We want a single-phase energy meter that sits in a home or small-shop distribution board and reports over 2.4 GHz Wi-Fi. Landlords and solar installers keep asking for one, and they also want to switch an outside contactor with it. Plan on 100,000 a year, at a build cost of about 15 euros. It reads up to 100 A through the clamp-on current transformer we already buy, which has an RJ9 (4P4C) plug. Many boards are sheet steel, so it has to take our outside aerial, which has an SMA plug.

It goes on a 35 x 7.5 mm top-hat rail to IEC 60715, lips 1 mm thick, or on a wall with ordinary 3.5 mm screws. On the wall, the meter must come off without undoing those screws. There's room for four modules (72 mm) along the rail, 125 mm across it with the plugs off, and 40 mm in front of the rail's face. Keep it under 200 g. It has to stay on the rail when someone tugs either end with 50 N, and come off with a flat screwdriver at no more than 20 N.

Supply is 100 to 240 V, 50/60 Hz, and it may use 2.5 W itself. There's no earth wire, so it must be class II, CAT II 300 V, and finger-safe (IP20). The contact is potential-free, 2 A at 230 V. Supply and contact wires are 0.5 to 2.5 mm², solid or stranded, stripped 8 mm and tightened to 0.5 N m. People read it with the door open, by daylight or torch, so give them at least 38 x 30 mm of visible display, a button to switch the contact by hand, and some sign that it's online. Indoors, -10 to 40 °C.

# The design

## What the board and the installer ask

The 100 A never enters the case; the transformer's plug does. Inside there are 2 W of electronics, a small relay and four wires. The hard loads are mechanical:

- **Tightening.** 0.5 N m on an M3 screw gives 0.5 / (0.185 × 0.003) = 900 N. That must not pass through plastic or solder.
- **Tugging.** 50 N at the terminal end, 72 mm from the rail's far edge, puts 50 × 72 / 35 = 103 N on the rail hooks. At the aerial jack's tip the lever is 76 mm, so the catch sees 50 × 76 / 35 = 109 N.
- **Heat.** 2 W over about 0.014 m² of exposed case, at 8 W/m²K, is a rise of 18 K. Between close neighbours only the front and ends shed heat, about 0.0086 m², and the rise is 29 K. The case is drawn without vents, which also helps finger safety; whether the parts inside stand that at 40 °C is to be worked out and tested.

## Four choices that set the layout

| Question | Chosen | Alternative, and why it loses |
|---|---|---|
| Rail or wall | Separate mounting base; the case slides onto it | Foot moulded on the case, with screw ears: two 9 mm ears on a 54 mm case fill all 72 mm, and the meter cannot leave the wall without its screws |
| Display and mains parts | Display above the main board, driver on a second board | One board: 92 mm plus 39 mm for the glass is 131 mm, over the 125 |
| Wire clamp | Rising steel cage | Screw tip on the wire: 900 N on a 2.4 mm tip is 200 MPa, turning on fine strands |
| Rail catch | Sliding latch with a steel spring | Moulded spring arm: 1.5 mm thick, bent 2.8 mm at 1 % strain, it needs 25 mm; half the base is 22 mm, and plastic under steady load relaxes |

The case is 54 x 103 mm and 31 mm deep. Terminals are at the lower end, the aerial jack and transformer socket at the upper end. Mains is to stay at the terminal end of the main board, with a copper-free barrier before the low-voltage side; copper, relay, converter and lamps are not drawn.

## Clamping a wire without loading the plastic

Each brass bar, 4 x 1 mm, stands fixed above the wire. The screw's tip bears on the bar, and turning it draws the cage up 0.5 mm a turn until the cage's floor squeezes the wire. The force closes through screw, bar, wire and cage. Of the tightening load, the housing takes only the torque on cage and bar.

The opening is 3 mm, for a 2.5 mm² conductor of about 2 mm. The funnel still measures 4.8 x 4.65 mm at 6.6 mm before the screw's axis, so insulation can enter that far and an 8 mm strip reaches 1.4 mm past the axis. A tongue on the cage shuts the space beneath its floor as it rises, so a wire cannot slip under.

Poles are 11.2 mm apart, with 2.2 mm of housing between cages. A rib of the housing passes through a slot in the board between the contact and the supply terminals.

## Holding the rail, letting go on demand

Three fixed hooks take the rail's lower lip. Each is 4 mm wide and 2.5 mm thick at its root; a third of 103 N at 1.7 mm gives 14 MPa there.

The latch takes the upper lip with a wedge that rises 0.7 in 2.8 mm, about 14 degrees. The rail stops it 0.5 mm short of its front stop, so the spring takes up the play. The spring's rate is 70,000 × 0.6⁴ / (8 × 3.4³ × 12) = 2.4 N/mm, which from a free length of 17.5 mm gives 9.6 N on the rail and 15 N fully open.

Under 109 N the wedge is pushed back with 27 N. The spring holds 9.6 N of that, and friction of about 0.08, both at the lip and on the ledges that carry the latch, holds the rest. Acetal gives about 0.2 on either.

## A case that leaves its base on the wall

Four feet drop through keyholes in the base's 2.4 mm deck, and the case slides down 7.5 mm. Sprung cheeks then drop their teeth into grooves in its sides. Pulling the left cheek outward, with a thumb on the lug below it, frees the case. The two pairs of feet are spaced differently, so it goes on one way only. Wall screws sit under the case, 31.2 x 63.1 mm apart.

## Reading and pressing

A reflective LCD needs no backlight, which suits the power limit, the cost and reading by torch. Its frame is pegged to the display board, with legs down to the main board. It covers the mains parts beneath it, except for a window that gives the converter headroom. The button hangs on a sprung arm: 0.25 mm of free travel takes up tolerances, then 0.25 mm works the switch. Two lamps show through a clear light guide.

## Pieces at 100,000 a year

| Piece | Material | Process | What it asks of the shape |
|---|---|---|---|
| Two shells, base | PC V0 | injection moulding | 2 mm case walls, draft, ports split by the seam, slides on rear shell and base |
| Bezel, LCD frame, button | PC V0 | injection moulding | straight pull |
| Light guide | clear PC | injection moulding | short polished rods |
| Terminal housing | PA6 V0 | injection moulding | pockets open below, slides for funnels and bar slots |
| Latch | acetal | injection moulding | straight pull |
| Cages | steel DC01, case-hardened, zinc | strip blanked and folded | one thickness; lapped roof for the thread |
| Current bars | brass C260, tinned | blanked and bent | barbs in the blank |
| Terminal screws | 23MnB4, zinc | cold heading, rolled thread | collar under the head |
| Window | clear PC sheet | steel-rule die | flat, round corners |
| Label | PC film, self-adhesive | printing, steel-rule die | flat, round corners |
| Port surround | silicone | compression moulding | small undercut |
| Latch spring | stainless 304 | coiling | 0.6 mm wire, 4 mm outside |
| Boards | FR4 | etched, routed | parts on the top side, except the display board's pin header |

LCD, switch, Wi-Fi module, sockets, pin header, aerial jack with its lead, washer and nut, and four 2.2 x 9.5 thread-forming screws are bought.

## Building it

1. Run the screws into the cages, push them up into the housing, and press the bars in from behind.
2. Solder the terminals, module and sockets to the main board. Push the surround onto the transformer socket.
3. Lay the board and jack into the rear shell and connect the aerial lead.
4. Build the display board with frame and LCD, plug it on and drive two screws.
5. Stake the button and light guide into the front shell; tape in the window and bezel, and stick on the label.
6. Snap the shells together, drive two screws from the back, and fit the jack's washer and nut.
7. Put the spring and latch into the base from below, slide the latch until its barbs snap, and slide the case on.
8. Calibrate and test insulation.

## Check against the brief

| Target | Verdict |
|---|---|
| 72 mm along the rail | Met: 68.2 mm over the cheeks |
| 125 mm across it | Met: 112.9 mm to the jack's tip |
| 40 mm before the rail's face | Met: 33.4 mm |
| Under 200 g | Estimated 161 g, to be weighed. A 1.5 mm steel deck would add about 36 g |
| 50 N tug | To be tested. Estimates: 30 MPa in the deck, and the pulled end lifts about 2 mm |
| Release at 20 N or less | 15 N of spring force; friction to be tested |
| Off the wall without the screws | Drawn so: the left cheek's teeth, about 0.9 mm deep, are pulled clear and the case slides up 7.5 mm. The cheek's strain and the pull it needs are to be worked out |
| 35 x 7.5 mm rail, 3.5 mm wall screws, SMA and RJ9 plugs | Met at nominal size: 35.3 mm recess, 3.7 mm holes, standard jack and socket. IEC 60715 lets a rail measure up to 35.3 mm, which leaves no play, so the recess must be widened by its moulding tolerance |
| 100 to 240 V, 2.5 W | Rated 2 W, to be measured |
| Class II, CAT II 300 V | Missed so far; equipment in distribution boards is usually CAT III. Before release the insulation between mains and low voltage, so far meant for a rated impulse of 2.5 kV, must be designed as reinforced insulation for CAT III 300 V, a rated impulse of 4 kV, because the aerial jack can be touched; this may cost board space and a dearer converter. To be worked out are the converter, relay and voltage sensing that bridge the barrier, and the distances through air and along surfaces; then it is to be tested |
| Finger-safe | Screw heads lie 3.1 mm down 5.9 mm wells; the nearest live metal in a port is about 6 mm inside. To be confirmed with the test finger |
| Contact 2 A | Rated 2 A, which is 1.4 A/mm² in the bar's solder tail; temperature rise to be tested |
| Wires 0.5 to 2.5 mm², 8 mm strip, 0.5 N m | Wire sizes and strip met; tightening to be tested |
| Display 38 x 30 mm | Met: 43.4 x 35.4 mm |
| Button, online sign | Button and light guide provided; function to be tested |
| 100 A reading, Wi-Fi, -10 to 40 °C | To be tested |
| 15 euros | Not costed; parts, moulds and assembly must be priced before release. Folded cages, a die-cut window, snaps with only two case screws, and an unlit LCD serve it |

Trade-offs I accept:

- The hooks fit 1 mm lips only, so the heavier 15 mm deep rail with 1.5 mm lips is out.
- Between close neighbours a thumb cannot reach the cheek, so there the whole meter comes off by its latch.
- The relay contact relies on an outside breaker. One rated well above 2 A would let an overload burn the contact, so a 44 x 12 mm label between the display and the terminal screws calls for a fuse or breaker of at most 2 A in its circuit. The instructions, still to be written, must say the same before release.
- The case is not meant to be serviced inside.

The model still lacks things needed before release: the reinforced insulation, the wider rail recess, and the copper, relay, converter, voltage sensing, metering circuit, display driver and lamps.

design.py (build123d, millimetres) builds the pieces and their assembly, and ends with product, the parts list, where each made piece names the folder of its shop programs.

FILE: design.py
from math import copysign, degrees, radians, tan

from build123d import *


SIDES = (-1, 1)

# Case; heights count from its back
WIDTH, LENGTH, CORNER, EDGE = 54, 103, 3, 1.2
SEAM, SHOULDER, NOSE = 15.6, 26.5, 31
NOSE_L, NOSE_Y, COVE = 46.5, 3, 0.7
WALL, RIB, LIP, BLEND, DRAFT = 2, 1.2, 1.5, 0.8, 1
CEILING, INNER_X, INNER_Y = SHOULDER - WALL, WIDTH / 2 - WALL, LENGTH / 2 - WALL
NOTCH_Y, NOTCH_Z, NOTCH_L, NOTCH_DEPTH, NOTCH_STEP = -36.6, 21, 5.6, 1.7, (0.4, 1.5)
HOOK_X, HOOK_W, HOOK_H, BARB = 25.2, 4, 1.7, 0.85  # snap hooks under the notches
SNAP_PLAY = 0.2  # under each barb and tooth
CASE_SCREWS = [(s * 21, 28) for s in SIDES]
DISPLAY_SCREWS = [(-20.2, 43.6), (3.5, 43.6)]
BOSS, PILOT, PILOT_L, SCREW_HOLE, HEAD_ROOM, HEAD_SEAT = 5, 1.9, 9.2, 2.4, 4.7, 2.6  # for 2.2 thread-forming screws

# Display, button and lamps
BEZEL, BEZEL_T, BEZEL_Z, VIEW = (50.3, 43.3), 1.2, 29.6, (43.4, 35.4)
WINDOW_T, GATE_PIT = 0.75, (0, -19.7, 0.5)
LEDGE = BEZEL_Z - WINDOW_T
GLASS, GLASS_T, GLASS_Z = (46, 39), 2.7, 25.6
LCD_HOLE, LCD_PINS = 0.9, [(2 * (i - 10.5), NOSE_Y + GLASS[1] / 2 + 0.15) for i in range(22)]
FRAME_Z, FRAME_PEGS, FRAME_LEGS = GLASS_Z - 1, [(s * 22, 18.5) for s in SIDES], [(s * 23.5, y) for s in SIDES for y in (-10, 8)]
BUTTON, BUTTON_D, STROKE = (-14.6, 38), 8.2, 0.25
ARM_L, ARM_T, STUD_D, SWITCH_H, FREE_TRAVEL = 14, 1, 1.8, 1.5, 0.25
STUD = (BUTTON[0] + ARM_L, BUTTON[1])
GUIDE, LAMP_PITCH, LAMP_D = (12, 36.9), 6.5, 1.2
LAMPS = [(GUIDE[0] + s * LAMP_PITCH / 2, GUIDE[1]) for s in SIDES]
GUIDE_D, GUIDE_H, BRIDGE = 2, 1.6, (10, 4)

# Terminals NO, COM, L and N
POLES, TERMINAL_Y, WELL_D = [11.2 * (i - 1.5) for i in range(4)], -39.5, 5.9
WELLS = [(x, TERMINAL_Y) for x in POLES]
LABEL, LABEL_T, LABEL_Y = (44, 12), 0.25, -28.6  # between the display and the wells
PORT_W, PORT_Z = 6.4, (7.3, 19)
ENTRY_Z, OPENING, FACE_Y, BLOCK_TOP = 8.2, 3, -50, 23.6
HEAD_D, HEAD_H, CROSS_W, CROSS_DEPTH = 4.4, 2.5, 1, 1.4
M3, PITCH, SHANK, COLLAR_D, COLLAR_H = 3, 0.5, 8, 5.2, 0.7
CAGE_W, CAGE_L, CAGE_T, CAGE_R, LAP, LEAF_TIP = 8.5, 7, 1.5, 0.75, 0.05, 2.2
GUARD_W, GUARD_DROP, THROAT = 2.4, 2.25, 3
BAR_W, BAR_T, BAR_TIP, TAIL_W, TAIL_Y, TAIL_Z, TAIL_HOLE = 4, 1, -4.7, 1.4, -33, 3, 1.9
BAR_BARB = [(3.7, 0), (4.5, 0.25), (4.7, 0)]  # (from the screw, beyond the bar's edge)
BLOCK_W, BLOCK_L, BARRIER = 44.6, 10.4, 2
BAR_TOP, SCREW_L = ENTRY_Z + OPENING + BAR_T, SHANK + COLLAR_H + HEAD_H
# Wire funnel (from the screw, width, floor, roof); its mouth is widened for the insulation and its metal set back from a finger
FUNNEL = [(FACE_Y - TERMINAL_Y, 5.2, 7.5, 15.2), (-6.6, 4.8, 7.85, 12.5), (BAR_TIP - 0.15, THROAT, 7.95, BAR_TOP - BAR_T - 0.1)]

# Aerial jack (SMA, 1/4-36 UNS) and CT port (RJ9)
SMA_X, SMA_D, SMA_L, SMA_PITCH, SMA_AF = -12.7, 6.35, 12, 25.4 / 36, 8
SMA_HOLE, SMA_BACK = 6.5, 8
CT_X, SURROUND_OUT, CROWN_R, CROWN_TOP = 14.1, 2.4, 4, 22.5
CT_BODY, CT_PEGS, CT_W, COLLAR_T = (11.1, 12), 7.9, 14.4, 1.1
CT_FACE = LENGTH / 2 + SURROUND_OUT - 0.2  # flush, so that a finger reaches the plug's lever

# Boards
BOARD_X, BOARD_END, MAIN_Y = 24.3, 48, (-43, 49)
MAIN_Z, MAIN_T, DISPLAY_Z, DISPLAY_T = 4, 1.6, 20.6, 1
MAIN_TOP, DISPLAY_TOP = MAIN_Z + MAIN_T, DISPLAY_Z + DISPLAY_T
RADIO, AERIAL_SOCKET, LINK, LINK_PITCH = (-10.5, 17.6), (5.7, 4.3), (9, 18.6), 2.54
CONVERTER, CONVERTER_ROOM = (13.25, -1.25), (17.6, 31.1)
LINK_NETS = ["+3V3", "GND", "LCD_CS", "LCD_WR", "LCD_DATA", "KEY", "LED_BLUE", "LED_RED"]

# Mounting base; heights count from the floor
BASE_H, BASE_W, BASE_Y, BASE_FLOOR = 7, 44, (-42.5, 48.5), 1.5
RAIL_Z, RECESS, REACH = 4.6, 35.3, 1.7  # DIN foot for an IEC 60715 TH35-7.5 rail, with lips 1 thick
SLOT, SLOT_MOUTH = 1.1, 1.4  # behind a hook's root and tip
RAIL_LOW, RAIL_HIGH = NOSE_Y - RECESS / 2, NOSE_Y + RECESS / 2
RAIL_HOOKS, RAIL_HOOK_W = (-16, 0, 16), 4
BAY_X, BAY_W, WALL_SEAT = 15.6, 8.8, (8.8, 7.2)
WALL_SCREWS = [(s * BAY_X, y) for s in SIDES for y in (-36.9, 26.2)]
FEET = [(s * x, y) for s in SIDES for x, y in ((14.5, -28), (16, 35))]  # the pairs differ, so the case goes on one way only
FOOT, TOE, TOE_Z, SHIFT = (3, 7), 2, RAIL_Z - BASE_H - 0.1, 7.5  # the case is set on SHIFT too high and slid down
CHEEKS = {-1: dict(x=28.9, y=8.1, top=21.5, thick=3.2, out=6.1, legs=14.3, heel=10, teeth=4, tip=26.05),
          1: dict(x=28.3, y=5.7, top=17.5, thick=2.4, out=4.7, legs=12.4, heel=8.6, teeth=5, tip=26.35)}
CHEEK_L, CHEEK_H, TOOTH_PITCH, TOOTH_W, TOOTH_H, TOOTH_DROP = 24.4, 8, 3.85, 2.1, 2.7, 3.5
WEB_L, WEB_OFFSET = 23, 2.8
GUIDE_X, WEB_Z = 27, RAIL_Z + 0.7  # a web stands off the rail, so that it can bend
LUG_X, LUG_Y, LUG_L, LUG_TOP = -34.8, -3.5, 3.2, 12.4

# Rail latch, at its front stop; the rail holds it 0.5 back
LATCH_W, SPINE_W, EAR, LATCH_Z, TRAVEL = 14, 9.4, 2, (0.3, 3, RAIL_Z - 0.15), 2.8
LATCH_Y, HEAD_L, TAIL_END, EYE, REAR_LEDGE = RAIL_HIGH + 0.2, 6, 58, (6, 2.4), 4
CATCH = [(0.4, 0.3), (0.2, 0.3), (-2.4, 2.7), (-2.4, RAIL_Z - SLOT_MOUTH), (0.4, 3.9)]  # (from the recess's wall, height): ramp below, wedge above
SPRING_D, SPRING_WIRE, SPRING_L, SPRING_Y, SPRING_Z, POST_L = 4, 0.6, 14, 23, 3.3, 3
CHANNEL_W = LATCH_W + 0.4


def pad(size, z0, z1, *places, r=0, draft=DRAFT, plane=Plane.XY, mode=Mode.ADD):
    """A drafted boss, round or oblong, of that size at z0 and narrowing toward z1."""
    starts = [plane.from_local_coords((x, y, z0)) for x, y in places or [(0, 0)]]
    with BuildSketch(*[Plane(start, plane.x_dir, plane.z_dir * (z1 - z0)) for start in starts]) as outline:
        if not isinstance(size, tuple):
            Circle(size / 2)
        elif r:
            RectangleRounded(*size, r)
        else:
            Rectangle(*size)
    return extrude(outline.sketch, abs(z1 - z0), taper=draft, mode=mode)


def pocket(*args, **kwargs):
    return pad(*args, **kwargs, mode=Mode.SUBTRACT)


def prism(plane, points, depth, r=0, draft=0, both=False, mode=Mode.ADD):
    """A polygon, extruded from its plane."""
    with BuildSketch(plane) as outline:
        Polygon(*points, align=None)
        if r:
            fillet(outline.vertices(), r)
    return extrude(outline.sketch, depth, dir=plane.z_dir, taper=draft, both=both, mode=mode)


def rim(part, end=-1):
    return part.faces().sort_by(Axis.Z)[end].outer_wire().edges()


def side_notches():
    return pocket((2 * NOTCH_DEPTH, NOTCH_L), SHOULDER, NOTCH_Z, *[(s * WIDTH / 2, NOTCH_Y) for s in SIDES], r=0.4, draft=0.5)


def wire_ports(z, draft, depth=2 * WALL + 2):
    """One shell's share of the ports, from the seam to z."""
    return pocket((PORT_W, depth), SEAM, z, *[(x, -LENGTH / 2) for x in POLES], draft=draft)


def aerial_port(depth=2 * WALL + 1):
    """A bore through the top wall, centred on the seam."""
    return pocket(SMA_HOLE, INNER_Y - depth / 2, INNER_Y + depth / 2, draft=0, plane=Plane((SMA_X, 0, SEAM), z_dir=(0, 1, 0)))


def ct_port(way, depth=2 * WALL + 2):
    """One shell's share of the opening for the socket in its surround, up or down from the seam."""
    return pocket((CT_W, depth), SEAM, MAIN_TOP + CT_BODY[1] / 2 + way * (CT_BODY[1] / 2 + COLLAR_T), (CT_X, LENGTH / 2), draft=3)


def make_front_shell(staked=True):
    with BuildPart() as shell:
        pad((WIDTH, LENGTH), SEAM, SHOULDER, r=CORNER)
        fillet(rim(shell), EDGE)
        pad((WIDTH, NOSE_L), SEAM, NOSE, (0, NOSE_Y), r=0.9)
        fillet(rim(shell), 0.4)
        toe = NOSE_L / 2 - (SHOULDER - SEAM) * tan(radians(DRAFT)) + COVE - 0.03
        with BuildSketch(Plane((0, NOSE_Y, SHOULDER), (0, 1, 0), (1, 0, 0))):  # blends at the nose's foot; they stop short of the sides
            Rectangle(2 * toe, 2 * COVE)
            with Locations(*[(s * toe, COVE - 0.01) for s in SIDES]):
                Circle(COVE, mode=Mode.SUBTRACT)
        extrude(amount=WIDTH / 2 - EDGE - 0.3, both=True)
        pocket((2 * INNER_X, 2 * INNER_Y), SEAM, CEILING, r=1.2)
        fillet(shell.edges().filter_by_position(Axis.Z, CEILING, CEILING), BLEND)
        pocket((2 * INNER_X, NOSE_L - 2 * WALL), SEAM, LEDGE - RIB, (0, NOSE_Y))
        pocket((WIDTH - WALL, LENGTH - WALL), SEAM, SEAM + LIP + 0.2, r=2)  # rebate for the lip
        # Display
        pocket((BEZEL[0] + 0.3, BEZEL[1] + 0.3), NOSE, LEDGE, (0, NOSE_Y), r=0.4)
        pocket((GLASS[0] + 0.8, GLASS[1] + 1.6), LEDGE - RIB, LEDGE, (0, NOSE_Y), r=0.5)
        # Screw wells, wire ports and the seat of the terminal housing
        pad(WELL_D + 2 * RIB, CEILING, BLOCK_TOP + 0.2, *WELLS)
        pocket(WELL_D, SHOULDER, BLOCK_TOP, *WELLS)
        pocket((BLOCK_W + 0.6, 2), SEAM, PORT_Z[1] + 1.5, (0, FACE_Y + 0.7))
        wire_ports(PORT_Z[1], 3)
        fillet(shell.edges().filter_by_position(Axis.Z, PORT_Z[1], PORT_Z[1]).filter_by(lambda e: e.length < WALL), 0.5)
        # Side notches; the snap hooks catch on their floors
        pad((2, NOTCH_L + 2 * RIB), CEILING, NOTCH_Z + HOOK_H + 0.2, *[(s * INNER_X, NOTCH_Y) for s in SIDES])
        side_notches()
        pocket((2 * NOTCH_DEPTH - 0.1, NOTCH_L), SHOULDER, SHOULDER - NOTCH_STEP[1], *[(s * WIDTH / 2, NOTCH_Y + NOTCH_STEP[0]) for s in SIDES], r=0.4)
        pocket((2, HOOK_W + 0.5), SEAM, NOTCH_Z + HOOK_H + 0.2, *[(s * (HOOK_X - 0.75), NOTCH_Y) for s in SIDES], draft=0.5)
        # Button and lamps
        pocket(BUTTON_D + 0.5, SHOULDER, CEILING, BUTTON)
        pocket(LAMP_D, SHOULDER, CEILING, *LAMPS, draft=0)
        chamfer([e for e in shell.edges().filter_by(GeomType.CIRCLE).filter_by_position(Axis.Z, SHOULDER, SHOULDER) if e.is_closed], 0.15)
        pad(STUD_D, CEILING, CEILING - ARM_T - (0 if staked else 2.7), STUD, GUIDE)
        if staked:
            pad(3.2, CEILING - ARM_T, CEILING - ARM_T - 0.8, STUD, GUIDE, draft=0)
        # Bosses for the case screws
        pad(BOSS, CEILING, MAIN_TOP, *CASE_SCREWS, draft=0.5)
        pad((4, RIB), CEILING, SEAM + LIP + 1, *[(s * (INNER_X - 1.5), y) for s, (_, y) in zip(SIDES, CASE_SCREWS)], draft=0.5)
        pocket(PILOT, MAIN_TOP, CEILING - 1, *CASE_SCREWS, draft=0.5)
        # Aerial and CT ports
        aerial_port()
        ct_port(1)
    return shell.part


def teeth_span(side):
    """Length of a cheek's middle teeth, with their play."""
    return (CHEEKS[side]["teeth"] - 3) * TOOTH_PITCH + TOOTH_W + 2 * SNAP_PLAY


def groove(side, depth=1.2):
    """Takes a cheek's teeth. The left one locks the case; the right one's lower end is a ramp, which lets it slide off."""
    c, half = CHEEKS[side], teeth_span(side) / 2
    ramp = 2 if side > 0 else 0
    outline = [(0, half), (depth, half), (depth, -half - ramp), (1, -half - ramp), (0, -half)]
    plane = Plane.XY.offset(c["top"] - TOOTH_DROP - TOOTH_H / 2 - BASE_H)
    return prism(plane, [(side * (c["tip"] - 0.1 + u), c["y"] + v) for u, v in outline], TOOTH_H / 2 + SNAP_PLAY, both=True, mode=Mode.SUBTRACT)


def make_rear_shell():
    with BuildPart() as shell:
        pad((WIDTH, LENGTH), SEAM, 0, r=CORNER)
        fillet(rim(shell, 0), EDGE)
        chamfer(rim(shell), 0.15)
        pad((WIDTH - WALL - 0.1, LENGTH - WALL - 0.1), SEAM, SEAM + LIP, r=2)  # lip
        pocket((2 * INNER_X - 0.1, 2 * INNER_Y - 0.1), SEAM + LIP, WALL, r=1.2, draft=0.7)
        fillet(shell.edges().filter_by_position(Axis.Z, WALL, WALL), BLEND)
        # Wire ports and the seat of the terminal housing
        pocket((BLOCK_W + 0.6, 4), SEAM + LIP, SEAM, (0, -INNER_Y))
        pocket((BLOCK_W + 0.6, 2), SEAM, MAIN_TOP - 0.1, (0, FACE_Y + 0.7), draft=0.5)
        wire_ports(PORT_Z[0], 0.5)
        # Aerial and CT ports; two ribs keep the jack from turning
        for x, d in ((SMA_X, SMA_HOLE), (CT_X, CT_W)):
            pocket((d + 0.1, 4), SEAM + LIP, SEAM, (x, INNER_Y))
        aerial_port()
        ct_port(-1)
        pad((1.6, 3), WALL, SEAM + 2.8, *[(SMA_X + s * (SMA_AF / 2 + 0.7), INNER_Y - 0.9) for s in SIDES], draft=0.5)
        pocket((2 * SMA_AF, 2), SEAM + 2.8, SEAM + LIP, (SMA_X, INNER_Y + 0.85))
        # Seats, posts and ribs for the boards
        pad(8, WALL, MAIN_Z, *CASE_SCREWS)
        pocket(HEAD_ROOM, 0, HEAD_SEAT, *CASE_SCREWS)
        pocket(SCREW_HOLE, HEAD_SEAT, MAIN_Z, *CASE_SCREWS, draft=0)
        pad(BOSS, WALL, DISPLAY_Z, *DISPLAY_SCREWS, draft=0.5)
        pocket(PILOT, DISPLAY_Z, DISPLAY_Z - PILOT_L, *DISPLAY_SCREWS, draft=0.5)
        pocket(BOSS - 2 * RIB, 0, DISPLAY_Z - PILOT_L - RIB, *DISPLAY_SCREWS, draft=0.5)
        pad((CAGE_W - 1, RIB), WALL, MAIN_Z, *[(x, MAIN_Y[0] + 1) for x in POLES])
        pad((4, RIB), WALL, MAIN_Z, *FRAME_LEGS)
        pad((RIB, 5), WALL, MAIN_Z, (CT_X, INNER_Y - 2), (SMA_X, INNER_Y - 2))
        for s in SIDES:  # snap hooks and the grooves for the base
            pocket((3, HOOK_W + 2.4), SEAM + LIP, SEAM, (s * HOOK_X, NOTCH_Y))
            pad((1.3, HOOK_W), WALL, NOTCH_Z + HOOK_H, (s * (HOOK_X - 0.5), NOTCH_Y), draft=0.5)
            barb = [(HOOK_X - 0.5, SNAP_PLAY), (HOOK_X + BARB, SNAP_PLAY), (HOOK_X + BARB, 0.5), (HOOK_X - 0.1, HOOK_H), (HOOK_X - 0.5, HOOK_H)]
            prism(Plane.XZ.offset(-NOTCH_Y), [(s * x, NOTCH_Z + z) for x, z in barb], HOOK_W / 2 - 0.2, both=True)
            groove(s)
        # Four feet hook under the base's deck
        pad(FOOT, 0, TOE_Z - TOE, *FEET, draft=0.5)
        end = FOOT[1] / 2 - 0.1
        toe = [(end, 0), (end - 0.04, -TOE), (0.04 - end, -TOE), (-end, -0.4), (1 - end, 0)]
        for x, y in FEET:
            prism(Plane.YZ.offset(x), [(y + u, TOE_Z + v) for u, v in toe], copysign(FOOT[0] / 2 + TOE, x))
    return shell.part


def make_bezel():
    with BuildPart() as bezel:
        pad(BEZEL, 0, BEZEL_T, r=0.4)
        pocket(VIEW, BEZEL_T, 0, r=0.2)
        pocket(2, 0, GATE_PIT[2], GATE_PIT[:2], draft=20)  # sinks the gate
    return bezel.part


def make_window():
    with BuildPart() as window:
        pad(BEZEL, 0, WINDOW_T, r=1, draft=0)
    return window.part


def make_label():
    """Printed film: the contact's circuit needs a fuse or breaker of at most 2 A."""
    with BuildPart() as label:
        pad(LABEL, 0, LABEL_T, r=1, draft=0)
    return label.part


def make_lcd():
    with BuildPart() as lcd:
        pad(GLASS, 0, GLASS_T, draft=0)
        pad((0.5, 0.3), GLASS_T / 2, DISPLAY_Z - GLASS_Z - 1, *[(x, y - NOSE_Y) for x, y in LCD_PINS], draft=0)
    return lcd.part


def make_lcd_frame():
    with BuildPart() as frame:
        pad((2 * BOARD_X, GLASS[1]), FRAME_Z, GLASS_Z + 1.3, (0, NOSE_Y - 1.3), r=1)
        pocket((GLASS[0] + 0.3, GLASS[1] + 0.3), GLASS_Z + 1.3, GLASS_Z, (0, NOSE_Y))
        pocket(CONVERTER_ROOM, FRAME_Z, GLASS_Z, CONVERTER, r=0.5)  # headroom
        pad((1.5, 5), FRAME_Z, MAIN_TOP + 0.1, *FRAME_LEGS, draft=0.5)
        pad(3, FRAME_Z, DISPLAY_TOP, *FRAME_PEGS)
        pad(1.8, DISPLAY_TOP, DISPLAY_Z - 0.6, *FRAME_PEGS, draft=2)
    return frame.part


def make_button():
    """z = 0 is the inside of the front shell."""
    with BuildPart() as button:
        pad(BUTTON_D, 0, WALL + 0.3)
        fillet(rim(button), 0.4)
        with BuildSketch():  # flange and spring arm
            Circle(BUTTON_D / 2 + 1)
            Rectangle(ARM_L, 2.4, align=(Align.MIN, Align.CENTER))
            with Locations((ARM_L, 0)):
                Circle(2.4)
                Circle(STUD_D / 2 + 0.05, mode=Mode.SUBTRACT)
        extrude(amount=-ARM_T)
        pocket(BUTTON_D - 2 * RIB, -ARM_T, WALL + 0.3 - 1.3)
        pocket(7.4, -ARM_T, 0, draft=45)  # clears the switch's corners
        pad(1.6, WALL, DISPLAY_TOP + SWITCH_H + FREE_TRAVEL - CEILING)
    return button.part


def make_light_guide():
    """Both lamps' rods on one bridge; z = 0 is the inside of the front shell."""
    rods = [(s * LAMP_PITCH / 2, 0) for s in SIDES]
    with BuildPart() as guide:
        pad(BRIDGE, 0, -ARM_T, r=1.5)
        pocket(STUD_D + 0.2, -ARM_T, 0)
        pad(GUIDE_D, -ARM_T, -GUIDE_H, *rods)
        pad(LAMP_D - 0.15, 0, WALL - 0.2, *rods, draft=0)
        chamfer([e for f in guide.faces().group_by(Axis.Z)[-1] for e in f.edges()], 0.15)
    return guide.part


def make_switch():
    with BuildPart() as body:
        pad((5.1, 5.1), 0, SWITCH_H - 0.4, r=0.5, draft=0)
        pocket(2.1, SWITCH_H, 0.3, draft=0)
    return body.part


def make_switch_stem():
    with BuildPart() as stem:
        pad(2, 0.3 + STROKE, SWITCH_H, draft=0)
    return stem.part


def cage_pockets():
    return pocket((CAGE_W + 0.5, CAGE_L + 0.5), MAIN_TOP, BAR_TOP + SHANK + COLLAR_H + 0.2, *[(x, 0) for x in POLES], r=0.3, draft=0.5)


def guard_slots():
    reach = CAGE_R + CAGE_T + 0.3
    return pocket((THROAT + 0.1, reach), MAIN_TOP, BAR_TOP - BAR_T + 0.1, *[(x, -(CAGE_L + reach) / 2) for x in POLES], draft=0.5)


def funnel(x):
    sections = []
    for y, width, floor, roof in FUNNEL:
        with BuildSketch(Plane((x, y, (floor + roof) / 2), (1, 0, 0), (0, 1, 0))) as section:
            Rectangle(width, roof - floor)
        sections.append(section.sketch)
    return loft(sections, ruled=True, mode=Mode.SUBTRACT)


def bar_slot(x, end=BLOCK_L):
    """Through the rear wall, and on into the front wall, where ledges carry the bar's tip."""
    start = FUNNEL[-1][0]
    return pocket((BAR_W - 0.08, end - start), BAR_TOP - BAR_T + 0.03, BAR_TOP - 0.03, (x, (start + end) / 2), draft=0)


def make_terminal_housing():
    """Origin on the line of the screws; heights as in the case."""
    face = FUNNEL[0][0]
    with BuildPart() as housing:
        pad((BLOCK_W, BLOCK_L), MAIN_TOP, BLOCK_TOP, r=0.6, draft=0.5)
        pad((BLOCK_W, 1.6), MAIN_TOP, PORT_Z[1] + 1.2, (0, face + 0.8), draft=0.5)
        pad((PORT_W + 1, 5), MAIN_TOP, BAR_TOP + 3, *[(x, face + 3.5) for x in POLES], draft=0.5)
        pad((BARRIER, BLOCK_L), MAIN_TOP, WALL + 0.4, r=0.6)  # passes through the board between COM and L
        cage_pockets()
        guard_slots()
        pocket(HEAD_D + 0.3, BLOCK_TOP, BAR_TOP + SHANK, *[(x, 0) for x in POLES])  # narrower than the screw's collar
        for x in POLES:
            funnel(x)
            bar_slot(x)
    return housing.part


def make_cage():
    """A strip folded into a tube; the screw runs in both leaves of its lapped roof. z = 0 is the wire's floor."""
    side, roof = (CAGE_W - CAGE_T) / 2, OPENING + BAR_T + CAGE_T / 2
    upper = roof + CAGE_T + LAP
    with BuildPart() as cage:
        with BuildSketch(Plane.XZ):
            with BuildLine():
                FilletPolyline((LEAF_TIP, roof), (-side, roof), (-side, -CAGE_T / 2), (side, -CAGE_T / 2), (side, upper), (-side, upper), radius=CAGE_R + CAGE_T / 2)
            trace(line_width=CAGE_T)
        extrude(amount=CAGE_L / 2, both=True)
        guard = -CAGE_L / 2 - CAGE_R - CAGE_T / 2
        with BuildSketch(Plane.YZ):  # the guard shuts the way under the rising cage
            with BuildLine():
                FilletPolyline((0, -CAGE_T / 2), (guard, -CAGE_T / 2), (guard, -CAGE_T - GUARD_DROP), radius=CAGE_R + CAGE_T / 2)
            trace(line_width=CAGE_T)
        extrude(amount=GUARD_W / 2, both=True)
        pocket(M3, upper + 1, roof - 1, draft=0)
    return cage.part


def make_current_bar():
    """Origin on the screw's axis; heights as in the case."""
    leg = TAIL_Y - TERMINAL_Y
    with BuildPart() as bar:
        with BuildSketch(Plane.YZ):
            with BuildLine():
                FilletPolyline((BAR_TIP, BAR_TOP - BAR_T / 2), (leg, BAR_TOP - BAR_T / 2), (leg, TAIL_Z), radius=1.5 * BAR_T)
            trace(line_width=BAR_T)
        extrude(amount=BAR_W / 2, both=True)
        for s in SIDES:
            prism(Plane.XY.offset(BAR_TOP - BAR_T), [(s * (BAR_W / 2 + u), y) for y, u in BAR_BARB], BAR_T)
        pocket((2, 2), MAIN_TOP, 0, *[(s * (TAIL_W / 2 + 1), leg) for s in SIDES], draft=0)  # solder tail
    return bar.part


def screw_profile(shank=M3):
    """Half section of the terminal screw, from its tip."""
    collar = SHANK + COLLAR_H
    return [(0, 0), (shank / 2 - 0.3, 0), (shank / 2, 0.4), (shank / 2, SHANK - 0.2), (shank / 2 + 0.2, SHANK), (COLLAR_D / 2, SHANK),
            (COLLAR_D / 2, collar), (HEAD_D / 2, collar), (HEAD_D / 2, SCREW_L - 0.2), (HEAD_D / 2 - 0.2, SCREW_L),
            (1.1, SCREW_L), (0.3, SCREW_L - CROSS_DEPTH - 0.3), (0, SCREW_L - CROSS_DEPTH - 0.3)]


def make_terminal_screw():
    with BuildPart() as screw:
        with BuildSketch(Plane.XZ):
            Polygon(*screw_profile(), align=None)
        revolve()
        for size in ((COLLAR_D, CROSS_W), (CROSS_W, COLLAR_D)):  # takes a size 1 cross bit or a flat blade
            pocket(size, SCREW_L, SCREW_L - CROSS_DEPTH, draft=0)
    return screw.part


def link_pins(x=0, y=0):
    return [(x + (i // 2 - 1.5) * LINK_PITCH, y + (i % 2 - 0.5) * LINK_PITCH) for i in range(8)]


def main_outline():
    """Narrower between the snap hooks, slotted between COM and L, and notched round the display board's posts."""
    (left, y), (middle, _), gap, narrow = *DISPLAY_SCREWS, BOSS / 2 + 0.6, BLOCK_W / 2 + 0.6
    (start, end), slot, aerial = MAIN_Y, BARRIER / 2 + 0.3, INNER_Y - 2.9
    right = [(slot, TERMINAL_Y + BLOCK_L / 2 + 0.3), (slot, start), (narrow, start), (narrow, TAIL_Y - 1), (BOARD_X, TAIL_Y + 1)]
    top = [(BOARD_X, end), (middle + gap, end), (middle + gap, y - gap), (middle - gap, y - gap), (middle - gap, aerial),
           (left + gap, aerial), (left + gap, y - gap), (-BOARD_X, y - gap)]
    return right + top + [(-x, y) for x, y in reversed(right)]


def display_outline():
    """Notched round the bosses of the case screws."""
    (x, y), gap = CASE_SCREWS[1], BOSS / 2 + 0.6
    right = [(BOARD_X, 15.5), (BOARD_X, y - gap), (x - gap, y - gap), (x - gap, y + gap), (BOARD_X, y + gap), (BOARD_X, BOARD_END)]
    return right + [(-x, y) for x, y in reversed(right)]


def make_main_board():
    with BuildPart() as board:
        prism(Plane.XY, main_outline(), MAIN_T, r=1)
        pocket(SCREW_HOLE, 0, MAIN_T, *CASE_SCREWS, draft=0)
        pocket(3.2, 0, MAIN_T, *[(CT_X + s * 3.75, CT_FACE - CT_PEGS) for s in SIDES], draft=0)
        pocket(TAIL_HOLE, 0, MAIN_T, *[(x, TAIL_Y) for x in POLES], draft=0)
    return board.part


def make_display_board():
    with BuildPart() as board:
        prism(Plane.XY, display_outline(), DISPLAY_T, r=1)
        for d, places in ((SCREW_HOLE, DISPLAY_SCREWS), (2, FRAME_PEGS), (1, link_pins(*LINK)), (LCD_HOLE, LCD_PINS)):
            pocket(d, 0, DISPLAY_T, *places, draft=0)
    return board.part


def make_link_socket():
    with BuildPart() as socket:
        pad((4 * LINK_PITCH, 2 * LINK_PITCH), 0, 8.5, draft=0)
        pocket((0.64, 0.64), 8.5, 1.5, *link_pins(), draft=0)
    return socket.part


def make_link_header():
    with BuildPart() as header:
        pad((4 * LINK_PITCH, 2 * LINK_PITCH), 0, -2.5, draft=0)
        pad((0.64, 0.64), 2.5, -12.5, *link_pins(), draft=0)
    return header.part


def make_radio():
    with BuildPart() as module:
        pad((18, 14.3), 0, 0.8, draft=0)
        pad((15.6, 12.4), 0.8, 3.2, draft=0)
        pocket((5.4, 5.4), 3.2, 0.8, AERIAL_SOCKET, draft=0)
        pad(2, 0.8, 2, AERIAL_SOCKET, draft=0)
    return module.part


def make_ct_socket():  # RJ9 4P4C, latch upward
    with BuildPart() as socket:
        pad((CT_BODY[0], 18), 0, CT_BODY[1], (0, -9), draft=0)
        for width, top in ((7.8, 8.3), (6.1, 9.6), (4.1, 10.8)):
            pocket((width, 22), 1.5, top, draft=0)
    return socket.part


def make_port_surround():
    """A grommet round the socket's nose; z = 0 is the inside of the wall, y = 0 the socket's underside."""
    width, height = CT_BODY
    with BuildPart() as surround:
        with BuildSketch(Plane.XY.offset(WALL)):
            with Locations((0, height / 2)):
                RectangleRounded(width + 4 * COLLAR_T, height + 4 * COLLAR_T, 2)
            with Locations((0, CROWN_TOP - CROWN_R - MAIN_TOP)):
                Circle(CROWN_R)
        extrude(amount=SURROUND_OUT)
        fillet(rim(surround), 0.5)
        pad((width + 2 * COLLAR_T, height + 2 * COLLAR_T), -0.2, WALL, (0, height / 2), r=1, draft=0)  # neck and inner lip
        pad((width + 4 * COLLAR_T, height + COLLAR_T), -0.2, -0.9, (0, height / 2 + 1.2 * COLLAR_T), r=1, draft=0)
        pocket(CT_BODY, -1, WALL + SURROUND_OUT, (0, height / 2), draft=0)
    return surround.part


def make_sma_jack():
    """z = 0 is the face of the hexagon that bears on the wall."""
    r, root, first = SMA_D / 2, 2.7, SMA_L - 1.3 - 8 * SMA_PITCH
    crests = [(r if i % 2 == 0 else root, first + i * SMA_PITCH / 2) for i in range(16)]
    with BuildPart() as jack:
        with BuildSketch(Plane.XZ):
            Polygon((0, -SMA_BACK), (1.3, -SMA_BACK), (1.3, -4), (2.2, -4), (2.2, 0), (r, 0), *crests, (r, SMA_L - 1.3), (root, SMA_L - 1), (root, SMA_L),
                    (2.3, SMA_L), (2.3, SMA_L - 1.9), (0.45, SMA_L - 1.9), (0.45, SMA_L - 5), (0, SMA_L - 5), align=None)
        revolve()
        with BuildSketch():
            RegularPolygon(SMA_AF / 2, 6, major_radius=False, rotation=30)
        extrude(amount=-2)
    return jack.part


def make_sma_washer():
    with BuildPart() as washer:
        pad(9, 0, 0.5, draft=0)
        pocket(SMA_D + 0.1, 0, 0.5, draft=0)
    return washer.part


def make_sma_nut():
    with BuildPart() as nut:
        with BuildSketch():
            RegularPolygon(SMA_AF / 2, 6, major_radius=False)
            Circle(SMA_D / 2, mode=Mode.SUBTRACT)
        extrude(amount=1.8)
    return nut.part


def make_case_screw():  # 2.2 x 9.5 pan head
    with BuildPart() as screw:
        with BuildSketch(Plane.XZ):
            Polygon((0, -9.5), (0.2, -9.5), (1.1, -7.74), (1.1, 0), (2.1, 0), (2.1, 1.06), (1.4, 1.83), (0, 1.83), align=None)
        revolve()
        for size in ((2.2, 0.5), (0.5, 2.2)):
            pocket(size, 1.83, 0.8, draft=0)
    return screw.part


def cheek_plane(side):
    """A cheek's inner face, which leans out by the draft; the origin is at rail level, y points up and z outward."""
    c = CHEEKS[side]
    return Plane((side * c["x"], c["y"], RAIL_Z), (0, side, 0), (side, 0, 0)).rotated((0, side * 0.6, 0))


def tooth_window(side):
    """Lets the mould reach the teeth from below."""
    c = CHEEKS[side]
    return pocket((8, teeth_span(side) + 0.8), RAIL_Z, c["top"] - TOOTH_DROP - TOOTH_H, (side * (c["tip"] + 3.3), c["y"]), draft=3)


def make_cheek(side):
    """A bar on two legs and a sprung web; its middle teeth catch in the case and the end ones guide it."""
    c, plane = CHEEKS[side], cheek_plane(side)
    top, tooth = c["top"] - RAIL_Z, c["top"] - TOOTH_DROP
    teeth = [c["y"] + (i - (c["teeth"] - 1) / 2) * TOOTH_PITCH for i in range(c["teeth"])]
    outward, web = Axis(plane.origin, plane.z_dir), c["x"] + 1 - (BASE_W / 2 - 1)
    with BuildPart() as cheek:
        pad((web, WEB_L), WEB_Z, BASE_H, (side * (c["x"] + 1 - web / 2), c["y"] + WEB_OFFSET))
        tooth_window(side)
        with BuildSketch(plane) as bar:
            with Locations((0, top - CHEEK_H / 2)):
                Rectangle(CHEEK_L, CHEEK_H)
            fillet(bar.vertices().group_by(Axis.Y)[-1], 3)
            fillet(bar.vertices().group_by(Axis.Y)[0], 0.8)
        extrude(amount=c["thick"], taper=DRAFT)
        fillet(cheek.faces().sort_by(outward)[-1].edges(), 0.5)
        for width, start, end, out in ((2.6, WEB_Z + 0.1, top - 4, 2), (2.8, c["heel"], top - 3.6, c["out"] - 0.5), (3.1, c["top"] - 6, top - 3, c["out"])):  # post, leg and cap
            start -= RAIL_Z
            pad((width, end - start), 0, out, *[(s * c["legs"] / 2, (start + end) / 2) for s in SIDES], r=0.6, plane=plane)
        fillet([e for f in cheek.faces().group_by(outward)[-1] for e in f.edges()], 0.45)
        if side < 0:  # finger grips and a nail ridge on the cheek that is pulled aside
            pad((1.6, 3.2), 0, c["thick"] + 1, *[(x, top - 5.7) for x in (-1.7, 1.7, 5.1)], r=0.7, plane=plane)
            pad((1.6, 3), 0, 1, (CHEEK_L / 2 - 0.4, top - 5.6), r=0.4, plane=plane)
        rib = c["x"] + 0.6 - GUIDE_X
        pad((rib, TOOTH_W), WEB_Z, tooth, *[(side * (GUIDE_X + rib / 2), y) for y in (teeth[0], teeth[-1])], draft=0.5)
        barb = [(c["x"] + 1, -TOOTH_H), (c["tip"], -TOOTH_H), (c["tip"], 0.6 - TOOTH_H), (WIDTH / 2 + 0.1, 0), (c["x"] + 1, 0)]
        for y in teeth[1:-1]:
            prism(Plane.XZ.offset(-y), [(side * x, tooth + z) for x, z in barb], TOOTH_W / 2, both=True)
    return cheek.part


def top_pockets():
    """What the base has from above: windows over the rail hooks and over the latch's ledges, and seats for wall screws."""
    cuts = [pocket((RAIL_HOOK_W + 0.8, REACH + 0.6), BASE_H, RAIL_Z - SLOT_MOUTH - 0.2, (x, RAIL_LOW + REACH / 2 + 0.1), draft=3) for x in RAIL_HOOKS]
    for start, end in ((RAIL_HIGH - 0.5, LATCH_Y + HEAD_L + TRAVEL + 0.25), (BASE_Y[1] - REAR_LEDGE - 0.4, BASE_Y[1] + 0.5)):
        cuts.append(pocket((EAR + 0.7, end - start), BASE_H, BASE_FLOOR, *[(s * (CHANNEL_W + EAR - 0.1) / 2, (start + end) / 2) for s in SIDES], draft=3))
    return cuts + [pocket(WALL_SEAT, BASE_H, WALL, *WALL_SCREWS, r=2)]


def spring_bed():
    return pocket((SPRING_D + 0.4, SPRING_L + 4), RAIL_Z, SPRING_Z + SPRING_D / 2 + 0.2, (0, SPRING_Y + SPRING_L / 2 - 2))


def make_base():
    """One deck across the rail, on two cored blocks: the fixed hooks are below the rail, the latch above it."""
    length, middle = BASE_Y[1] - BASE_Y[0], sum(BASE_Y) / 2
    entry = (LATCH_Y + HEAD_L + TRAVEL + WALL, BASE_Y[1] - REAR_LEDGE)
    with BuildPart() as base:
        pad((BASE_W, length), RAIL_Z, BASE_H, (0, middle), r=2)
        pad((BASE_W, length), RAIL_Z, 0, (0, middle), r=2)
        pocket((WIDTH, RECESS + 0.16), 0, RAIL_Z, (0, NOSE_Y))
        pocket((2 * (BAY_X - WALL) - BAY_W, RAIL_LOW - BASE_Y[0] - 2 * WALL), 0, RAIL_Z, (0, (RAIL_LOW + BASE_Y[0]) / 2), r=1)
        # Keyholes for the case's feet
        for x, y in FEET:
            pocket((BAY_W, FOOT[1] + SHIFT + 0.8), 0, RAIL_Z, (copysign(BAY_X, x), y + SHIFT / 2), r=0.5)
            pocket((FOOT[0] + 0.3, FOOT[1] + SHIFT + 0.1), RAIL_Z, BASE_H, (x, y + SHIFT / 2), draft=0)
            pocket((FOOT[0] + TOE + 0.5, FOOT[1] + 0.4), RAIL_Z, BASE_H, (x + copysign(TOE / 2, x), y + SHIFT), draft=0)
        # Latch channel: room for the rear ears to enter, and the spring's bed and post
        pocket((CHANNEL_W + 0.06, BASE_Y[1] - NOSE_Y + 2), 0, RAIL_Z, (0, (BASE_Y[1] + NOSE_Y) / 2 + 1), draft=0.5)
        pocket((CHANNEL_W + 2 * EAR, entry[1] - entry[0]), 0, RAIL_Z, (0, sum(entry) / 2))
        spring_bed()
        pad((SPRING_D, POST_L), RAIL_Z, BASE_FLOOR, (0, SPRING_Y + SPRING_L + POST_L / 2), draft=0.5)
        top_pockets()
        pocket(3.8, WALL, 0, *WALL_SCREWS)
        # Fixed hooks
        hook = [(-1, -SLOT), (0, -SLOT), (REACH, -SLOT_MOUTH), (REACH, -2.4), (0, -3.6), (-1, -3.6)]
        for x in RAIL_HOOKS:
            prism(Plane.YZ.offset(x), [(RAIL_LOW + u, RAIL_Z + v) for u, v in hook], RAIL_HOOK_W / 2, both=True)
        # A rigid lug below the left cheek is the thumb's rest when that is pulled aside
        pad((-LUG_X - BASE_W / 2 + 1, LUG_L), WEB_Z, BASE_H, ((LUG_X - BASE_W / 2 + 1) / 2, LUG_Y), r=0.6)
        pad((-LUG_X - GUIDE_X - 0.1, LUG_L - 0.1), BASE_H, LUG_TOP, ((LUG_X - GUIDE_X) / 2, LUG_Y), r=0.6)
        fillet(rim(base), 0.4)
        add([make_cheek(s) for s in SIDES])
    return base.part


def spring_trough():
    length = TAIL_END - 2 * WALL - EYE[1] - SPRING_Y
    return pocket((SPRING_D + 0.4, length), LATCH_Z[2], SPRING_Z - SPRING_D / 2, (0, SPRING_Y + length / 2), draft=0.5)


def make_latch():
    """A slider with a catch and an eye for a flat blade. Its ears run on the base's ledges, and two barbs snap behind the base's end."""
    bottom, parting, top = LATCH_Z
    stop, root, side = BASE_Y[1] - 0.05, TAIL_END - WALL, LATCH_W / 2
    barb = [(side - RIB, stop), (side + 0.9, stop), (side + 0.9, stop + 0.5), (side, stop + 2.5), (side, TAIL_END), (0, TAIL_END), (0, root), (side - RIB, root)]
    with BuildPart() as latch:
        for z, ear in ((top, top), (bottom, BASE_FLOOR)):
            pad((SPINE_W, root + 1 - LATCH_Y), parting, z, (0, (LATCH_Y + root + 1) / 2), draft=0.5)
            pad((LATCH_W, WALL), parting, z, (0, LATCH_Y + WALL / 2), draft=0.5)
            pad((LATCH_W + 2 * EAR, HEAD_L), parting, ear, (0, LATCH_Y + HEAD_L / 2), draft=0.5)
            pad((LATCH_W + 2 * EAR, REAR_LEDGE), parting, ear, (0, stop - 1.1 - REAR_LEDGE / 2), draft=0.5)
            for s in SIDES:
                prism(Plane.XY.offset(parting), [(s * x, y) for x, y in barb], z - parting)
            pocket(EYE, z, parting, (0, root - EYE[1] / 2), r=0.4, draft=0.5)
        spring_trough()
        prism(Plane.YZ, [(RAIL_HIGH + u, z) for u, z in CATCH], side - 0.2, both=True)
    return latch.part


def make_latch_spring():
    with BuildPart() as spring:
        pad(SPRING_D, 0, SPRING_L, draft=0)
        pocket(SPRING_D - 2 * SPRING_WIRE, 0, SPRING_L, draft=0)
    return spring.part


def at(x=0, y=0, z=0):
    """A point of the case, in the product's frame."""
    return x, y, z + BASE_H

if __name__ == "__main__":
    cage, bar, terminal_screw = make_cage(), make_current_bar(), make_terminal_screw()
    screw, outward = make_case_screw(), (-90, 0, 0)
    assembly = Compound(children=[
        Location(at()) * make_rear_shell(),  # Rear shell-1
        Location(at()) * make_front_shell(),  # Front shell-1
        Location(at(0, NOSE_Y, BEZEL_Z)) * make_bezel(),  # Bezel-1
        Location(at(0, NOSE_Y, LEDGE)) * make_window(),  # Window-1
        Location(at(0, LABEL_Y, SHOULDER)) * make_label(),  # Label-1
        Location(at(0, NOSE_Y, GLASS_Z)) * make_lcd(),  # LCD-1
        Location(at()) * make_lcd_frame(),  # LCD frame-1
        Location(at(*BUTTON, CEILING)) * make_button(),  # Button-1
        Location(at(*GUIDE, CEILING)) * make_light_guide(),  # Light guide-1
        Location(at(*BUTTON, DISPLAY_TOP)) * make_switch(),  # Switch-1
        Location(at(*BUTTON, DISPLAY_TOP)) * make_switch_stem(),  # Switch stem-1
        Location(at(0, TERMINAL_Y)) * make_terminal_housing(),  # Terminal housing-1
        *[Location(at(*place, ENTRY_Z)) * cage for place in WELLS],  # Cage
        *[Location(at(*place)) * bar for place in WELLS],  # Current bar
        *[Location(at(*place, BAR_TOP), turn) * terminal_screw for place, turn in zip(WELLS, (45, 45, 45, -15))],  # Terminal screw
        Location(at(z=MAIN_Z)) * make_main_board(),  # Main board-1
        Location(at(z=DISPLAY_Z)) * make_display_board(),  # Display board-1
        Location(at(*LINK, MAIN_TOP)) * make_link_socket(),  # Link socket-1
        Location(at(*LINK, DISPLAY_Z)) * make_link_header(),  # Link header-1
        Location(at(*RADIO, MAIN_TOP)) * make_radio(),  # Radio module-1
        Location(at(CT_X, CT_FACE, MAIN_TOP)) * make_ct_socket(),  # CT socket-1
        Location(Plane(at(CT_X, INNER_Y, MAIN_TOP), (-1, 0, 0), (0, 1, 0))) * make_port_surround(),  # Port surround-1
        Location(at(SMA_X, INNER_Y - 0.1, SEAM), outward) * make_sma_jack(),  # SMA jack-1
        Location(at(SMA_X, LENGTH / 2, SEAM), outward) * make_sma_washer(),  # SMA washer-1
        Location(at(SMA_X, LENGTH / 2 + 0.5, SEAM), outward) * make_sma_nut(),  # SMA nut-1
        *[Location(at(*place, DISPLAY_TOP)) * screw for place in DISPLAY_SCREWS],  # Screw
        *[Location(at(*place, HEAD_SEAT), (180, 0, 0)) * screw for place in CASE_SCREWS],  # Screw
        Location() * make_base(),  # Mounting base-1
        Location() * make_latch(),  # Rail latch-1
        Location((0, SPRING_Y, SPRING_Z), outward) * make_latch_spring(),  # Latch spring-1
    ])

    def made(name, material, finish, **more):
        return {name: {"folder": name.lower().replace(" ", "_"), "material": material, "finish": finish, **more}}

    def bought(name, what, material, finish, grams, **more):
        return {name: {"bought": what, "material": material, "finish": finish, "grams": grams, **more}}

    def thread(male, d, pitch, z0, z1):
        return [{"male": male, "d": d, "pitch": pitch, "from": [0, 0, z0], "to": [0, 0, z1]}]

    def put(*copies, way=(0, 0, 1), travel=30):
        return {"put": list(copies), "from": way, "travel": travel}

    WHITE, UP, DOWN, FOUR = "#f2f2f4 plastic", (0, 0, 1), (0, 0, -1), (1, 2, 3, 4)
    SWITCH, TIGHT = "tactile switch 5.1 x 5.1 x 1.5, 1.6 N", 360 * OPENING / PITCH
    ROOT = ARM_L - 3
    SWING = degrees((FREE_TRAVEL + STROKE) / ROOT)
    product = {
        "name": "Wi-Fi DIN rail energy meter",
        "yearly": 100000,
        "pieces": {
            **made("Rear shell", "PC V0", WHITE),
            **made("Front shell", "PC V0", WHITE, set=True),
            **made("Bezel", "PC V0", "#b9b9bd plastic"),
            **made("Window", "PC", "clear"),
            **made("Label", "PC", "#ffd60a plastic"),
            **made("LCD frame", "PC V0", WHITE),
            **made("Button", "PC V0", WHITE),
            **made("Light guide", "PC", "clear"),
            **made("Terminal housing", "PA6 V0", "black plastic"),
            **made("Cage", "steel DC01", "zinc steel", threads=thread(False, M3, PITCH, OPENING + BAR_T, OPENING + BAR_T + 2 * CAGE_T + LAP)),
            **made("Current bar", "brass C260", "tin"),
            **made("Terminal screw", "bolt steel 23MnB4", "zinc steel", threads=thread(True, M3, PITCH, 0, SHANK - 0.8)),
            **made("Main board", "FR4", "green plastic"),
            **made("Display board", "FR4", "green plastic"),
            **made("Port surround", "silicone", "black rubber"),
            **made("Mounting base", "PC V0", WHITE),
            **made("Rail latch", "acetal (POM)", WHITE),
            **made("Latch spring", "stainless steel 304", "stainless steel"),
            **bought("LCD", "reflective segment LCD 46 x 39, 4 x 18 segments, 22 pins, 3 V", "glass", "#55685b plastic", 12),
            **bought("Switch", SWITCH, "PA6", "black plastic", 0.1),
            **bought("Switch stem", SWITCH, "brass", "brass", 0.02),
            **bought("Link socket", "pin socket 2 x 4, 2.54 pitch", "PBT-GF30", "black plastic", 0.6),
            **bought("Link header", "long pin header 2 x 4, 2.54 pitch", "PBT-GF30", "black plastic", 0.6),
            **bought("Radio module", "Wi-Fi module ESP32-C3-WROOM-02U, 3.3 V 0.4 W", "FR4", "zinc steel", 1.5),
            **bought("CT socket", "RJ9 4P4C board socket", "PA6", "black plastic", 2),
            **bought("SMA jack", "SMA bulkhead jack, 50 ohm", "brass", "gold", 3, threads=thread(True, SMA_D, SMA_PITCH, 0, SMA_L - 1.3)),
            **bought("SMA washer", "SMA lock washer", "brass", "gold", 0.1),
            **bought("SMA nut", "SMA nut 1/4-36", "brass", "gold", 0.4, threads=thread(False, SMA_D, SMA_PITCH, 0, 1.8)),
            "Screw": {"bought": "TAPPING 2.2x9.5"}},
        "bodies": {"case": ["Rear shell-1"], "latch": ["Rail latch-1"], "stem": ["Switch stem-1"],
                   **{f"screw {n}": [f"Terminal screw-{n}"] for n in FOUR}, **{f"cage {n}": [f"Cage-{n}"] for n in FOUR}},
        "joins": [["Front shell-1", "Rear shell-1", "snap"], ["Mounting base-1", "Rear shell-1", "snap"], ["Rail latch-1", "Mounting base-1", "snap"],
                  ["Front shell-1", "Button-1", "stake"], ["Front shell-1", "Light guide-1", "stake"],
                  ["Label-1", "Front shell-1", "glue"],  # self-adhesive
                  # These three are double-sided tape, whose thickness is left out
                  ["Window-1", "Front shell-1", "glue"], ["Bezel-1", "Window-1", "glue"], ["LCD-1", "LCD frame-1", "glue"],
                  *[[f"Current bar-{n}", "Terminal housing-1", "press"] for n in FOUR],  # barbed
                  *[[f"Current bar-{n}", "Main board-1", "solder"] for n in FOUR],
                  *[[part, "Main board-1", "solder"] for part in ("Link socket-1", "Radio module-1", "CT socket-1")],
                  *[[part, "Display board-1", "solder"] for part in ("Link header-1", "Switch-1", "LCD-1")]],
        "joints": [{"name": "latch", "type": "slide", "on": "case", "moves": "latch", "at": (0, SPRING_Y, SPRING_Z), "axis": (0, 1, 0), "range": [0, TRAVEL]},
                   {"name": "switch", "type": "slide", "on": "case", "moves": "stem", "at": at(*BUTTON, DISPLAY_TOP), "axis": DOWN, "range": [0, STROKE]},
                   *[{"name": f"screw {n}", "type": "hinge", "on": "case", "moves": f"screw {n}", "at": at(*place, BAR_TOP), "axis": DOWN, "range": [0, TIGHT]}
                     for n, place in zip(FOUR, WELLS)],
                   *[{"name": f"cage {n}", "type": "slide", "on": "case", "moves": f"cage {n}", "at": at(*place, BAR_TOP), "axis": UP, "range": [0, OPENING]}
                     for n, place in zip(FOUR, WELLS)]],
        "couples": [{"follows": f"cage {n}", "drive": f"screw {n}", "ratio": PITCH / 360, "between": [f"Cage-{n}", f"Terminal screw-{n}"]} for n in FOUR],
        "limbs": [{"name": "button", "of": "Button-1", "box": [[-6, -6, -2], [ROOT, 6, 3]],
                   "at": at(BUTTON[0] + ROOT, BUTTON[1], CEILING - ARM_T / 2), "axis": (0, -1, 0), "range": [0, SWING]}],
        "followers": [{"joint": "switch", "between": ["Switch stem-1", "button"], "toward": -1}],
        "stops": [{"joint": "latch", "at": end, "between": ["Rail latch-1", "Mounting base-1"]} for end in (0, TRAVEL)],
        "springs": [{"copy": "Latch spring-1", "from": ["case", (0, SPRING_Y + SPRING_L, SPRING_Z)], "to": ["latch", (0, SPRING_Y, SPRING_Z)]}],
        "order": [
            put("Rear shell-1"),
            {"group": "main", "steps": [
                put("Main board-1"), put("Radio module-1", "Link socket-1", "CT socket-1"),
                {"group": "terminals", "steps": [
                    put("Terminal housing-1"),
                    *[step for n in FOUR for step in (
                        {"group": f"clamp {n}", "steps": [put(f"Cage-{n}"), put(f"Terminal screw-{n}")]}, put(f"@clamp {n}", way=DOWN))],
                    put(*[f"Current bar-{n}" for n in FOUR], way=(0, 1, 0))]},
                put("@terminals"), put("Port surround-1", way=(0, 1, 0))]},
            put("@main"), put("SMA jack-1"),
            {"group": "display", "steps": [
                put("Display board-1"), put("Switch-1", "Switch stem-1"), put("Link header-1", way=DOWN), put("LCD frame-1"), put("LCD-1")]},
            put("@display"), put("Screw-1", "Screw-2"),
            {"group": "front", "steps": [
                put("Front shell-1"), put("Light guide-1", "Button-1", way=DOWN), put("Window-1"), put("Bezel-1"), put("Label-1")]},
            put("@front"), put("Screw-3", "Screw-4", way=DOWN), put("SMA washer-1", way=(0, 1, 0)), put("SMA nut-1", way=(0, 1, 0)),
            {"group": "foot", "steps": [
                put("Mounting base-1"), put("Latch spring-1", way=DOWN), {"put": ["Rail latch-1"], "path": [[0, -SHIFT, 0], [0, 0, -30]]}]},
            {"put": ["@foot"], "path": [[0, -SHIFT, 0], [0, 0, -30]]}],
        "harnesses": [{"name": "Aerial pigtail", "after": "SMA jack-1",
                       "ends": {"jack": {"on": "SMA jack-1", "by": "lead", "at": at(SMA_X, INNER_Y - 0.1 - SMA_BACK, SEAM), "out": (0, -1, 0)},
                                "radio": {"on": "Radio module-1", "by": "U.FL", "out": UP, "exit": (0, 1, 0),
                                          "at": at(RADIO[0] + AERIAL_SOCKET[0], RADIO[1] + AERIAL_SOCKET[1], MAIN_TOP + 2)}},
                       "runs": [["jack", 23, "radio"]],
                       "cables": [{"kind": "coax 1.13", "d": 1.13, "from": "jack", "to": "radio"}]}],
        "show": [{"move": {"latch": TRAVEL}, "seconds": 0.6}, {"move": {"latch": 0}, "seconds": 0.4},
                 {"move": {f"screw {n}": TIGHT * 0.6 for n in FOUR}, "seconds": 2.5},
                 {"move": {"button": SWING}, "seconds": 0.4}, {"move": {"button": 0}, "seconds": 0.4}, {"light": True, "seconds": 1.7}],
        "stands": False, "mounted": ["Mounting base-1"],
        # The amps are the relay contact's; the metered 100 A pass through a current transformer outside
        "spec": {"volts": 230, "amps": 2, "hz": 50, "watts": 2, "watts_lost": 1, "ka": 1.5, "bil_kv": 2.5, "ip": 20, "cooling": "natural air",
                 "celsius": [-10, 40], "size": [None, LENGTH + SMA_L - WALL, BASE_H + NOSE],
                 "mates": [["Mounting base-1", "DIN foot", (0, NOSE_Y, RAIL_Z), UP], ["SMA jack-1", "SMA"], ["CT socket-1", "RJ9"]],
                 "swap": {"pull": UP, "grip": "Front shell-1", "release": "latch", "live": False, "tools": True},  # a flat blade levers the latch's eye
                 "work": [{"drive": "screw 3", "by": "hand", "out": "cage 3", "travel": OPENING, "newtons": 900}],
                 "loads": [{"joint": "latch", "newtons": 50}, {"joint": "screw 3", "newton_metres": 0.5},
                           {"on": "Terminal screw-3", "newtons": 50, "way": DOWN}, {"on": "Cage-3", "newtons": 50, "way": (0, -1, 0)},
                           {"on": "Front shell-1", "newtons": 50, "way": (0, -1, 0)}]},
    }
